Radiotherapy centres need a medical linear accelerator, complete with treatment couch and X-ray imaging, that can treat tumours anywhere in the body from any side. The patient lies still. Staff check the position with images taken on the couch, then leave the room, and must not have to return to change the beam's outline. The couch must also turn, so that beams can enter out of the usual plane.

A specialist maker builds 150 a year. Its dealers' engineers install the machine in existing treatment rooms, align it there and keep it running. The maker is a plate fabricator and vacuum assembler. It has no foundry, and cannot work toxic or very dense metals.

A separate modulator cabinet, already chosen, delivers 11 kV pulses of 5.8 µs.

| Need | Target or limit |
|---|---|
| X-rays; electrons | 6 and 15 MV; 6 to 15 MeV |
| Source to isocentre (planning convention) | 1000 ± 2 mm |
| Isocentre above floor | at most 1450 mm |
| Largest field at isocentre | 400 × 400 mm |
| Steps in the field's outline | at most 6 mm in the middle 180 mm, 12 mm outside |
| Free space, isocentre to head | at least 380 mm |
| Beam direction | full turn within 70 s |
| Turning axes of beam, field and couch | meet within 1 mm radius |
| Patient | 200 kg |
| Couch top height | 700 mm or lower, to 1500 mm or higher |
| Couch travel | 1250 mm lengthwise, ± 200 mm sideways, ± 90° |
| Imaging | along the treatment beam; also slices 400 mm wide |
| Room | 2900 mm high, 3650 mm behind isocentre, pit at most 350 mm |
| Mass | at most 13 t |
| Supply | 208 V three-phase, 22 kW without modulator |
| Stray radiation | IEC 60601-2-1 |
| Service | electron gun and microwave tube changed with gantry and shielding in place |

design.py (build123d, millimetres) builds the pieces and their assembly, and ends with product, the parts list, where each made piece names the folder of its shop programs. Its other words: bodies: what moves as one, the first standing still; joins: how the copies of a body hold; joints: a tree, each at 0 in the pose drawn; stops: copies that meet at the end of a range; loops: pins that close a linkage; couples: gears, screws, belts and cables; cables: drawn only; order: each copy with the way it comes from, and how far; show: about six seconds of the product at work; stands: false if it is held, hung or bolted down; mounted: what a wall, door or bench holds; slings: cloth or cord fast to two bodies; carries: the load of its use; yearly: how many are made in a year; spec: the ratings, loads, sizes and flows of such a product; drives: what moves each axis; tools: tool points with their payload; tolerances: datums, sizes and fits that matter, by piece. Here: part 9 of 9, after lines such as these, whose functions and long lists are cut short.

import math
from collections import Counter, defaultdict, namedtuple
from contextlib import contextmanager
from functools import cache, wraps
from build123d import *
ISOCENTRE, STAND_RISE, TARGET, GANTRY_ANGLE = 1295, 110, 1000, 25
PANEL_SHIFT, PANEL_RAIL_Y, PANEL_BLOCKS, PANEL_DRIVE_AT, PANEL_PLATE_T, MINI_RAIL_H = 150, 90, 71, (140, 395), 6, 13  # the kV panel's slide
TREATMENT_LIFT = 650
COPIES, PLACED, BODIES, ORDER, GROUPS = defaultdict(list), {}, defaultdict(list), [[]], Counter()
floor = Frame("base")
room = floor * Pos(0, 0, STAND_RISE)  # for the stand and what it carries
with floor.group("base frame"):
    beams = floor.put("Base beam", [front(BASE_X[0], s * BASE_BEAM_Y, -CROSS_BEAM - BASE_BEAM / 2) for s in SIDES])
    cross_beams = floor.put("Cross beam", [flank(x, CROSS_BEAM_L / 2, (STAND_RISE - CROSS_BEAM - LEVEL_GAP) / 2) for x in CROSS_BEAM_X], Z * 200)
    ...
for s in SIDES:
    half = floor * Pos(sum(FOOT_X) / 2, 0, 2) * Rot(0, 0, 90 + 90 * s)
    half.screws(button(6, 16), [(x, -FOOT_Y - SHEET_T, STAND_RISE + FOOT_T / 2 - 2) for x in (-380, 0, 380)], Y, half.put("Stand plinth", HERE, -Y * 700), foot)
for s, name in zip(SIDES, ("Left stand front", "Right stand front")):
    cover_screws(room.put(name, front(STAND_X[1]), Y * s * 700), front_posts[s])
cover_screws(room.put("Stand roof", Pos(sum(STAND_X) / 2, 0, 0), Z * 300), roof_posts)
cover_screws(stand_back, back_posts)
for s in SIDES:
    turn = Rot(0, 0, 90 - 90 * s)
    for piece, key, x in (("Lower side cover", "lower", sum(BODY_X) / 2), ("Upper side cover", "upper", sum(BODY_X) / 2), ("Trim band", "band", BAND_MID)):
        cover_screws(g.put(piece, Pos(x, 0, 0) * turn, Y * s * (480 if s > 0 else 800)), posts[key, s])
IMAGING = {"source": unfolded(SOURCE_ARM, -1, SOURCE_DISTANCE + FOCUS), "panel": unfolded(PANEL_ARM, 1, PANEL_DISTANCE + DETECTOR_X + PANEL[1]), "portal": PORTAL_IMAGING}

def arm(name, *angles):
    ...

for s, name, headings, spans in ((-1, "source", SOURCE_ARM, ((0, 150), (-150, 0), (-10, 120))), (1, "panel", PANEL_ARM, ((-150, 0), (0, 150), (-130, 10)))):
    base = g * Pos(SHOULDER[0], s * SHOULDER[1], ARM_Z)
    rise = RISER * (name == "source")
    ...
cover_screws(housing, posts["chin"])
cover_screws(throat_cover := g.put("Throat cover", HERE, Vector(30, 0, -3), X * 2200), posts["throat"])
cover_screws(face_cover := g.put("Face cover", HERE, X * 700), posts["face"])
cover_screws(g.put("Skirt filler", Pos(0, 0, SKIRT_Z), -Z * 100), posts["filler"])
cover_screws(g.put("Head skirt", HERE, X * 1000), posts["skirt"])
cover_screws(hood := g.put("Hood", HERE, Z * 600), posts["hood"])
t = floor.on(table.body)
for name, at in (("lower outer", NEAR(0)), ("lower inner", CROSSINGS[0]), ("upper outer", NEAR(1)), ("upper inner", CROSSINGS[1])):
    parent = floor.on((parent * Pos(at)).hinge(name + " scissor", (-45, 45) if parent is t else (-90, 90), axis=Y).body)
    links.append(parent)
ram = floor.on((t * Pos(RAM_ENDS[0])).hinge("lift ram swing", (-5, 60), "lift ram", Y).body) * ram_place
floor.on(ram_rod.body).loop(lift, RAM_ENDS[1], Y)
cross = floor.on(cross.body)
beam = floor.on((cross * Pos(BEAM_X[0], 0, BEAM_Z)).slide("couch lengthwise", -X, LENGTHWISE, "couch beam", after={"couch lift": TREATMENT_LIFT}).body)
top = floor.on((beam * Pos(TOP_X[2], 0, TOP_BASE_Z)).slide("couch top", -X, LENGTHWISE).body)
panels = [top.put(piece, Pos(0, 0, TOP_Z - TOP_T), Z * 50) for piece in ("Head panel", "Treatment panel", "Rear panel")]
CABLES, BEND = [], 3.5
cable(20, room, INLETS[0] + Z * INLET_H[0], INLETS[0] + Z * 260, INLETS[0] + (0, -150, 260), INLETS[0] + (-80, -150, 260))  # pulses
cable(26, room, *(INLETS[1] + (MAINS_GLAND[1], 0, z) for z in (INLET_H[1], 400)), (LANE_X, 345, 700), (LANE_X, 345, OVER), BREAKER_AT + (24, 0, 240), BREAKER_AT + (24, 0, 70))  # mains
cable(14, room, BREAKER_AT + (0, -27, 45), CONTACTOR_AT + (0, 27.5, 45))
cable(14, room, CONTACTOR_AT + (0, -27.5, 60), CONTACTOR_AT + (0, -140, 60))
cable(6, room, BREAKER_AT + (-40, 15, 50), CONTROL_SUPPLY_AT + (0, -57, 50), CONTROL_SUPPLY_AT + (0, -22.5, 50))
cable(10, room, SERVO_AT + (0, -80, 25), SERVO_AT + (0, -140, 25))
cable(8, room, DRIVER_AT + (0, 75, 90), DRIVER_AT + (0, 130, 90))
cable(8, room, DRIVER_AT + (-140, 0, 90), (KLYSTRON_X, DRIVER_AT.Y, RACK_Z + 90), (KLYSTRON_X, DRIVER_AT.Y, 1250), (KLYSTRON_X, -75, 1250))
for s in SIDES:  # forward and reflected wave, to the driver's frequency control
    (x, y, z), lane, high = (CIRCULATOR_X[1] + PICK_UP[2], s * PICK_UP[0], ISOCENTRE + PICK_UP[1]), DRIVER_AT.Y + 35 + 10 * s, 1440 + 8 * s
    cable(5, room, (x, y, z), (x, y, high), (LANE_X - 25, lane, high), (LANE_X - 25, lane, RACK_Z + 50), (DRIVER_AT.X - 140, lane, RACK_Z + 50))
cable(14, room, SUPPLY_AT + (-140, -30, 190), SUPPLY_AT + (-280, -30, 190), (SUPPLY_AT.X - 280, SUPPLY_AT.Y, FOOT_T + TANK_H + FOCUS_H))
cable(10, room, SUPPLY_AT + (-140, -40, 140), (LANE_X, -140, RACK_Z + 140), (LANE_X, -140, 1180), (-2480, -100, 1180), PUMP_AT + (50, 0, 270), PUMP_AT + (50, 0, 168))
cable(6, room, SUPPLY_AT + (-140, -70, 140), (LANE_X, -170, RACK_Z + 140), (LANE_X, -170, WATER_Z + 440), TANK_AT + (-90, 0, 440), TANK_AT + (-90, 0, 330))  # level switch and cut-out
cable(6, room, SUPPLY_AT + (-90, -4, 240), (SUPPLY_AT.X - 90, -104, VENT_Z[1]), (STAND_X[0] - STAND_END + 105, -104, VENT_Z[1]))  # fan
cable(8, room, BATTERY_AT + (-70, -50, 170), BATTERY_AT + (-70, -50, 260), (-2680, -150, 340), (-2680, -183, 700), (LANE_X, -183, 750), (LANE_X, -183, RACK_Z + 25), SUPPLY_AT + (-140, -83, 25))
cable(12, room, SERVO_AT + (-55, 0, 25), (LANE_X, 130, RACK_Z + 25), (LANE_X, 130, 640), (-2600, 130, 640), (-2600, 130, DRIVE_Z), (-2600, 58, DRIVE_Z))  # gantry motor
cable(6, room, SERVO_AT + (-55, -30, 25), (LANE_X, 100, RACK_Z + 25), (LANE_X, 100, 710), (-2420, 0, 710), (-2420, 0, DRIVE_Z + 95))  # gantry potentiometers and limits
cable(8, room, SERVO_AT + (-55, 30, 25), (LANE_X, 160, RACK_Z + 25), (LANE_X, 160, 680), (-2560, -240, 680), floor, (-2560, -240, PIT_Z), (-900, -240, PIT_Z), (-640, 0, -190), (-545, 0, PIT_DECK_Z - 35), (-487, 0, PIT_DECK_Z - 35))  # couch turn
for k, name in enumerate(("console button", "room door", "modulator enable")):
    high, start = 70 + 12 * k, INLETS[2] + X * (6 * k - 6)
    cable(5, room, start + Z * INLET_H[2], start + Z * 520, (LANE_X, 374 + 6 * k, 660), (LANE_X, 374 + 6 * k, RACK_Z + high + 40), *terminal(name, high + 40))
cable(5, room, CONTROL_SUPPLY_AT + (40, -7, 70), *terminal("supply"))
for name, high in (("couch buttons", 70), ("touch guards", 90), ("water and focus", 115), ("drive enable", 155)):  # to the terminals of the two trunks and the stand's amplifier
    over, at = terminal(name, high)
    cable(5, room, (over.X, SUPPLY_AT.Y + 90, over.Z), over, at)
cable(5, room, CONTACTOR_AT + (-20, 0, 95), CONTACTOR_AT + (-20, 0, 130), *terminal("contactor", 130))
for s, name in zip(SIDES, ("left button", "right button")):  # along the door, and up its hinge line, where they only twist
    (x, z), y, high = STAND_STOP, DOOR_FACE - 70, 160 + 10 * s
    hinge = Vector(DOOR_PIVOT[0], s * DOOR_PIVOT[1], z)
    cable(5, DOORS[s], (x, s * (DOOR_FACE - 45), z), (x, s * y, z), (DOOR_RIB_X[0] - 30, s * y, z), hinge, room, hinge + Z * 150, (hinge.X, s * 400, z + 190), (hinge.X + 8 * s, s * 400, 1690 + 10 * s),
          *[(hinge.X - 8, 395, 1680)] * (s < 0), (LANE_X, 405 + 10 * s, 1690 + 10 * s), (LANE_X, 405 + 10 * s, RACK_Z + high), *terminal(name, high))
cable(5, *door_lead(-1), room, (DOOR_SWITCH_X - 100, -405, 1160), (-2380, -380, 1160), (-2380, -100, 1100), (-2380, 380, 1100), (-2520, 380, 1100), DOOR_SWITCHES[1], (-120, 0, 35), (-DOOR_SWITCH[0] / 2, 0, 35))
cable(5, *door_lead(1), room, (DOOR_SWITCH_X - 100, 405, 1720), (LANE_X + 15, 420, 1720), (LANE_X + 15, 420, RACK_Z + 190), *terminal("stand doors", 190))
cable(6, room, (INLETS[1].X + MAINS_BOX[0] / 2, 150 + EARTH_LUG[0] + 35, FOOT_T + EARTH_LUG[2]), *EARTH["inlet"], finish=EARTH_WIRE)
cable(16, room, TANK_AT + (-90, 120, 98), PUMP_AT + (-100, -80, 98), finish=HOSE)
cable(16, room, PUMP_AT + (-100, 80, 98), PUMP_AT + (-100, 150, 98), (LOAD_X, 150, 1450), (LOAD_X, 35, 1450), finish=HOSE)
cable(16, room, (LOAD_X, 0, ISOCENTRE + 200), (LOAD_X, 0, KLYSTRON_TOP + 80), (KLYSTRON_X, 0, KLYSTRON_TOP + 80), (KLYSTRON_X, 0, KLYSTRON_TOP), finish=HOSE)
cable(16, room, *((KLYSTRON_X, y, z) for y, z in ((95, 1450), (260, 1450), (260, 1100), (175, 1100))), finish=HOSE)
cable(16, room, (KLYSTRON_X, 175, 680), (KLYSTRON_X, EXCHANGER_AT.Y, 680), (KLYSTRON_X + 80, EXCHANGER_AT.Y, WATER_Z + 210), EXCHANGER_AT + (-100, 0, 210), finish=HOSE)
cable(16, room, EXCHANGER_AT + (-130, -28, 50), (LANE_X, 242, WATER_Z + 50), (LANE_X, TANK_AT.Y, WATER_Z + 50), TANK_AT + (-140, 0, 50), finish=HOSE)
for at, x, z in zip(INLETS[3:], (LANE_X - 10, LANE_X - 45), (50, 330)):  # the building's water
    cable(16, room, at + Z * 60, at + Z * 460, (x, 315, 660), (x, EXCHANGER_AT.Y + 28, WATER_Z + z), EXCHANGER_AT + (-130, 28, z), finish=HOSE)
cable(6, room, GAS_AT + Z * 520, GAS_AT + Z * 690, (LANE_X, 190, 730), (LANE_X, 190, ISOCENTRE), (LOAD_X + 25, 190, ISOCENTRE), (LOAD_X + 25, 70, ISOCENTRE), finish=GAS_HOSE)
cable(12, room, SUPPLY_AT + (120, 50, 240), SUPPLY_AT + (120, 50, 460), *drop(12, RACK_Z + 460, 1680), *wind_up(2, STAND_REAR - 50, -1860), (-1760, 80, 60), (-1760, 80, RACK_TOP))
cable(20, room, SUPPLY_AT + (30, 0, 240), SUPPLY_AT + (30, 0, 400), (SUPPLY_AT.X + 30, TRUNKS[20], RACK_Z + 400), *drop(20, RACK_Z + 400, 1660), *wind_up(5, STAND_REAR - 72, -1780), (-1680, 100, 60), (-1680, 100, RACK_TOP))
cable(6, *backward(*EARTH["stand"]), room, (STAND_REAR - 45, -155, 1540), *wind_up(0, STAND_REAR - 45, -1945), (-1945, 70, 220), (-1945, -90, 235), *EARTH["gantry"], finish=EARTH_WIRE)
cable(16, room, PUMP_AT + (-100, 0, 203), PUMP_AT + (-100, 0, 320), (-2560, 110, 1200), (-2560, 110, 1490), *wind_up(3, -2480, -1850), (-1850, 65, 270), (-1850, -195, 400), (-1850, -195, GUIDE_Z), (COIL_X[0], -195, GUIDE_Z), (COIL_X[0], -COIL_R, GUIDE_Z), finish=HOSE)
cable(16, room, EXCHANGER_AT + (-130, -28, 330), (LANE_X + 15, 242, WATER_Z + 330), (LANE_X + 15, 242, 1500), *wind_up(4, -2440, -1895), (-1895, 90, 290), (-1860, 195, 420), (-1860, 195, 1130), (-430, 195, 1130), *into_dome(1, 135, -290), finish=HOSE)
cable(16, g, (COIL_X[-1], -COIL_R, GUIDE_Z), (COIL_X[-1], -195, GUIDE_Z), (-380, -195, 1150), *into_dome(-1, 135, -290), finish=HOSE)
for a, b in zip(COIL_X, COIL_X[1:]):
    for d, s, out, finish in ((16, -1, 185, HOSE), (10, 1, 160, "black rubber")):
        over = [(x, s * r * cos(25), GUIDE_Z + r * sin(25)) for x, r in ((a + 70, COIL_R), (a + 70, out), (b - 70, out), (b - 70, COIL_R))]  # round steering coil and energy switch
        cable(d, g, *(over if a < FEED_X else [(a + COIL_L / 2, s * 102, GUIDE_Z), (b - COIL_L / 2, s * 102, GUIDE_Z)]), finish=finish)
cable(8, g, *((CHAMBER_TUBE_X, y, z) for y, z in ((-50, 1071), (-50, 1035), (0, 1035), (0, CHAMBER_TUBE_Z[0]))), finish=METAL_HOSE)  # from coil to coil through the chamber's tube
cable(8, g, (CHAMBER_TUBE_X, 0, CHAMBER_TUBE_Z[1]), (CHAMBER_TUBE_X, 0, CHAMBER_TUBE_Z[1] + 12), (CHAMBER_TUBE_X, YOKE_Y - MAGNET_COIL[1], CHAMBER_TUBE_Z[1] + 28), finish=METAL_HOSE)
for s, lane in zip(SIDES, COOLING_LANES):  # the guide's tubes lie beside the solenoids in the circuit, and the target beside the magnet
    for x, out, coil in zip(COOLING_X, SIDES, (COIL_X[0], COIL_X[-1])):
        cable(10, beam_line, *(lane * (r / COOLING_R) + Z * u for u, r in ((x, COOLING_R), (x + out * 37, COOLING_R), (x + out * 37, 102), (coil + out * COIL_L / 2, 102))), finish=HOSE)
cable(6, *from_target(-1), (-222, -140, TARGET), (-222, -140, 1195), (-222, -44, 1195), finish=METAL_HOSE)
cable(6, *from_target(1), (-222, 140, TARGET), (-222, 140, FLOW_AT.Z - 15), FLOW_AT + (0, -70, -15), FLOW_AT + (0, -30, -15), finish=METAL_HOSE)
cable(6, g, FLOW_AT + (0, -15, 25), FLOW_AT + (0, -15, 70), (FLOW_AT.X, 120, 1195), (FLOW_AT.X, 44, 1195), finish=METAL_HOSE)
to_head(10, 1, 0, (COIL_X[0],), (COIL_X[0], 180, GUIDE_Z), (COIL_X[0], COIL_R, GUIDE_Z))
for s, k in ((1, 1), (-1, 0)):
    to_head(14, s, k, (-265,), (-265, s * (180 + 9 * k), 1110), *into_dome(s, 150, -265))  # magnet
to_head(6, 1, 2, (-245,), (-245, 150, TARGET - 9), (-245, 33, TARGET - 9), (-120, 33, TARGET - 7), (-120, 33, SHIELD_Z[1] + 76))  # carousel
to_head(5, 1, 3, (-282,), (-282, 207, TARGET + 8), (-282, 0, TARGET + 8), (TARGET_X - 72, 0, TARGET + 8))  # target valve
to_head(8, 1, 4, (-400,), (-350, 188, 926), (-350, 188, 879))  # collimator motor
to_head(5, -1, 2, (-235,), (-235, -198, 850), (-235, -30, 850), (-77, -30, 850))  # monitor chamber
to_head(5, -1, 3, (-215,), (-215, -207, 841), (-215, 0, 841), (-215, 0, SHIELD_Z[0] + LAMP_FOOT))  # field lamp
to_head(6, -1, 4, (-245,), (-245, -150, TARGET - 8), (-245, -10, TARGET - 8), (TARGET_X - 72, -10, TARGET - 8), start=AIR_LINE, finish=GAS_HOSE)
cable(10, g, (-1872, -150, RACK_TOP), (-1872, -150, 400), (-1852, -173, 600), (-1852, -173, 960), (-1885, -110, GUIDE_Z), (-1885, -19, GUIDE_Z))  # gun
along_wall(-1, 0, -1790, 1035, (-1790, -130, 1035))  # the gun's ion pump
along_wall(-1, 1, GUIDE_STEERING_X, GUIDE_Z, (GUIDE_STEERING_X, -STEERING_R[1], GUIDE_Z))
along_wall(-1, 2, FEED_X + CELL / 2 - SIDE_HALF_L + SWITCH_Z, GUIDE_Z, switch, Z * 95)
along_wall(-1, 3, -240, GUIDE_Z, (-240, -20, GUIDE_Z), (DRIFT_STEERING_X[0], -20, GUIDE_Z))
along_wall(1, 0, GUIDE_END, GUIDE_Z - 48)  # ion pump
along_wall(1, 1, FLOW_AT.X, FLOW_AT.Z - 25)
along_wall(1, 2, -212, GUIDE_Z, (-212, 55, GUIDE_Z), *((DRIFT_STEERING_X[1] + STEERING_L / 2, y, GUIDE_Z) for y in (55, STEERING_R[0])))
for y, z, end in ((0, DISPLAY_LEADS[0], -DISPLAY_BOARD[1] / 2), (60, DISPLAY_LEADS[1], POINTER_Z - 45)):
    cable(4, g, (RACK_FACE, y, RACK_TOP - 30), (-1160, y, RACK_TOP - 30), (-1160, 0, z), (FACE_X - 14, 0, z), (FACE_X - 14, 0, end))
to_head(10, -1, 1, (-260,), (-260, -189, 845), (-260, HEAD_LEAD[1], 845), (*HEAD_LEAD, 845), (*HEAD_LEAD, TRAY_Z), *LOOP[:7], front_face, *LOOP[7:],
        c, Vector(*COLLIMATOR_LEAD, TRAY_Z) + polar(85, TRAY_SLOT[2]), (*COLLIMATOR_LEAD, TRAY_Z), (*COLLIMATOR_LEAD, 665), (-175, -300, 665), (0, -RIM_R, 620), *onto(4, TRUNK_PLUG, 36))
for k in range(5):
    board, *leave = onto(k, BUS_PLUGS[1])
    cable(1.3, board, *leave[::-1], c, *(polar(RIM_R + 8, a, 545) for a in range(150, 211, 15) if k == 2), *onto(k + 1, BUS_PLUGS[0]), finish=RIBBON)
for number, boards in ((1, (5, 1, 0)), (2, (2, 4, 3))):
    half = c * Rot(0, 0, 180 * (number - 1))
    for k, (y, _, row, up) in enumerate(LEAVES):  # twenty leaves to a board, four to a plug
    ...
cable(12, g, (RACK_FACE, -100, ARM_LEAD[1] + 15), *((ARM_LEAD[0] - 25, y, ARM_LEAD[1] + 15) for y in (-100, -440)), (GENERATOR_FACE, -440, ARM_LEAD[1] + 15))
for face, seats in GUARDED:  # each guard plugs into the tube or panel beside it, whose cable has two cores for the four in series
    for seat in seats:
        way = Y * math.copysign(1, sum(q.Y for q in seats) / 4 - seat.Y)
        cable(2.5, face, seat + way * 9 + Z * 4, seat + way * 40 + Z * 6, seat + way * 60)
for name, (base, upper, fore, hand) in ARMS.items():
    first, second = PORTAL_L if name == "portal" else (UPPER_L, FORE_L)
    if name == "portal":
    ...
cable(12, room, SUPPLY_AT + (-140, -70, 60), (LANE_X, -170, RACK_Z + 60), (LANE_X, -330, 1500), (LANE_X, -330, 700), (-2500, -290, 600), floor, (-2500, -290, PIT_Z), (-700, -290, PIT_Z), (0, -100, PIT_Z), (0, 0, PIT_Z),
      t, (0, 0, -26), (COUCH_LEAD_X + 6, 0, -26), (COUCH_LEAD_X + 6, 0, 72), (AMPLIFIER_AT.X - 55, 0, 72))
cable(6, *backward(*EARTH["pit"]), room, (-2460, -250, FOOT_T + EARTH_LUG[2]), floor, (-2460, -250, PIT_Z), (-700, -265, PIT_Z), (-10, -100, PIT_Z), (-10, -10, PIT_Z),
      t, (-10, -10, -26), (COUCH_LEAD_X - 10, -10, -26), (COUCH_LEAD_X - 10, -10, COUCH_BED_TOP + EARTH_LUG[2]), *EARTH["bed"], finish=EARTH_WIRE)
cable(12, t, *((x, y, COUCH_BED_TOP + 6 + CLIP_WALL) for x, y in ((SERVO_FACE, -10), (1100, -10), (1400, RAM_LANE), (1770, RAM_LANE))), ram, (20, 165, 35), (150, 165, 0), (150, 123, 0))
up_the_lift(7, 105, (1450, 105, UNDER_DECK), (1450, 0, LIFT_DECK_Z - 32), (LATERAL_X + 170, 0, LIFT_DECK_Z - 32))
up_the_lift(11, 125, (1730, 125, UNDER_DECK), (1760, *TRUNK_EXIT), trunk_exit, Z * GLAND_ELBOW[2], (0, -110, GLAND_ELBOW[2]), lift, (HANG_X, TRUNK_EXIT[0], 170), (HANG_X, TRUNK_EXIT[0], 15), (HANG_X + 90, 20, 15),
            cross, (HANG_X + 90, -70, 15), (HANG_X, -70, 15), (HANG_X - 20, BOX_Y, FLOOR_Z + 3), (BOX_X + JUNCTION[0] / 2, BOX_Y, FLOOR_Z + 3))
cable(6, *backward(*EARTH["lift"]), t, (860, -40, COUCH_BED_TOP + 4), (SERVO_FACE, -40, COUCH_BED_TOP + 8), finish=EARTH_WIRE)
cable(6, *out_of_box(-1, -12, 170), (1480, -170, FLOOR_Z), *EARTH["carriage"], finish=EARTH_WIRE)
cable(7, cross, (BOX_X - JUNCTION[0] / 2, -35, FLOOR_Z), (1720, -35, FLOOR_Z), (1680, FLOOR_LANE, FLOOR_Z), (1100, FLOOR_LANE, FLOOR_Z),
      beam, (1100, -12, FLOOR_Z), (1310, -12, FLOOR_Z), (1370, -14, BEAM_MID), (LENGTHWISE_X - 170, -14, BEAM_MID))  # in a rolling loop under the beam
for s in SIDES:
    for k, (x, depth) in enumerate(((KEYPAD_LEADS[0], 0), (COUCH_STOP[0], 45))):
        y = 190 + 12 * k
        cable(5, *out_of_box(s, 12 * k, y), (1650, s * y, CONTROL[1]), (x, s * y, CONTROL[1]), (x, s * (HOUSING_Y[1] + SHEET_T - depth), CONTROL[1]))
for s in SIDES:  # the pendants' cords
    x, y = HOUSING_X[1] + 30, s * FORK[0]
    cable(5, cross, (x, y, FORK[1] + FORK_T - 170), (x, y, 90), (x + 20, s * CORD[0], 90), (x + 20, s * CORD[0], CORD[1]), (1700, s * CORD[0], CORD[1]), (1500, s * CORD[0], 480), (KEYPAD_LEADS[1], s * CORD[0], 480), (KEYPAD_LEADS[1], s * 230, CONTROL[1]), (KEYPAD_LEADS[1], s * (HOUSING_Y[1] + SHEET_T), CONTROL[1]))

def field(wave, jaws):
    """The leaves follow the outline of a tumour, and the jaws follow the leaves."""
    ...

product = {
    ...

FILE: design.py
    # Pulses, 11 kV 1.2 kA for 5.8 us: modulator cabinet > pulse socket > pulse tank > klystron. The modulator charges only while the beam loop enables it.
    # Mains, 208 V three-phase 80 A: mains inlet > breaker > contactor > supply, whose fused outlets feed the pump (4 A), the RF driver (3 A), the fan (0.3 A) and the gantry trunk (40 A).
    # Earth, 10 mm2: mains inlet > stand foot > couch bed > core of the carriage's trunk > couch carriage, and stand face > gantry back.
    # 100 V 40 A: supply > klystron solenoid.
    # 90 V 30 A: supply > stand amplifier > gantry motor (6 A, 15 A peak) with its brake, encoder and potentiometers, and the couch turn motor (2 A);
    #            supply > couch trunk > couch amplifier > lift ram (12 A, 20 A peak, brake), lateral and lengthwise motors (3 A). Without mains, the battery lowers the couch.
    # Gantry trunk > rack > 48 V: nine arm motors (11 A, 22 A peak) with their brakes and encoders, and the collimator motor (2 A);
    #            120 V 15 A: five guide solenoids in series; 80 V 60 A: both magnet coils; gun; 5 kV: both ion pumps;
    #            12 V 3 A: each pair of the three steering coils, set by the monitor chamber's sector signals;
    #            208 V 12 A: imaging generator, whose capacitor store gives the tube its 32 kW pulses.
    # 24 V 40 A: rack > carousel, target valve, target flow switch, energy switch, field lamp, monitor chamber, display, back pointer, both panels, the panel's slide (1 A), and the collimator trunk > six leaf boards,
    #            each of which drives a jaw or a carriage (1 A) and, at 9 V, twenty leaf motors (0.12 A), and the light barrier with the tray's latches; couch amplifier > junction box > keypads > pendants.
    # Stop loop, 24 V, fused at 1 A: breaker > control supply > stop board > both couch buttons (in the couch trunk), the console's and both stand buttons in series > two relays > contactor coil.
    #            Any of them drops the contactor, which cuts every drive and lets the spring brakes close, and takes the feed from the three loops below.
    # Beam loop: room door > both stand doors > water flow, in the tank and through the target, and klystron focus current > two relays > modulator enable. With a door open the beam is off, while drives, pump and field light stay on for setting up.
    # Creep loop: second contacts of both stand doors in series > two relays > safe speed input of the stand amplifier. With a stand door open, gantry and couch turn at 1 degree a second at most, and only while a pendant's bars are held.
    # Guard loop: the touch guards of source, panel and portal in series (in the gantry trunk) > two relays > drive enable of both amplifiers and the rack. A key at the console bridges it to back away.
    # Water, 40 l/min: tank > pump > circulator's load > klystron > its solenoid > exchanger > tank, and pump > guide solenoids and guide > magnet with orbit chamber, and target with flow switch > exchanger.
    # Frequency control: directional coupler > two coaxial leads > RF driver > klystron.
    # Air, 5 bar: regulator > target valve. SF6, 2.2 bar: gas unit > circulator > waveguide, as far as the window.
    "cables": CABLES,
    "order": ORDER[0],
    "show": [
        {"move": arm("portal", -13, 11, 2), "seconds": 0.4},
        {"move": {"couch lift": TREATMENT_LIFT, "gantry": -GANTRY_ANGLE, **arm("source", 45, -20, 10), **arm("panel", -45, 20, -15), **arm("portal", -28, 32, -4)}, "seconds": 1},
        {"move": {"couch lengthwise": 280, "couch lateral": 60, **{joint: angle for name in IMAGING for joint, angle in arm(name, *IMAGING[name]).items()}}, "seconds": 1.2},
        {"move": {"gantry": 160, "collimator": 90, "carousel": 60, "panel shift": PANEL_SHIFT, **field(15, 3)}, "seconds": 1.6},
        {"move": {"gantry": -GANTRY_ANGLE - 100, "collimator": -45, "panel shift": 0, **field(-8, -2)}, "seconds": 1.8},
        {"move": {"gantry": -GANTRY_ANGLE}, "seconds": 0.6},
        {"move": {"couch turn": 30, "couch lateral": -40}, "seconds": 0.8},
    ],
    "carries": [{"on": [panels[1]], "newtons": 2000}],
    "stands": False,
    "mounted": beams,  # grouted into the pit
    "spec": {"grams": 11000000, "volts": 208, "watts": 22000},
}
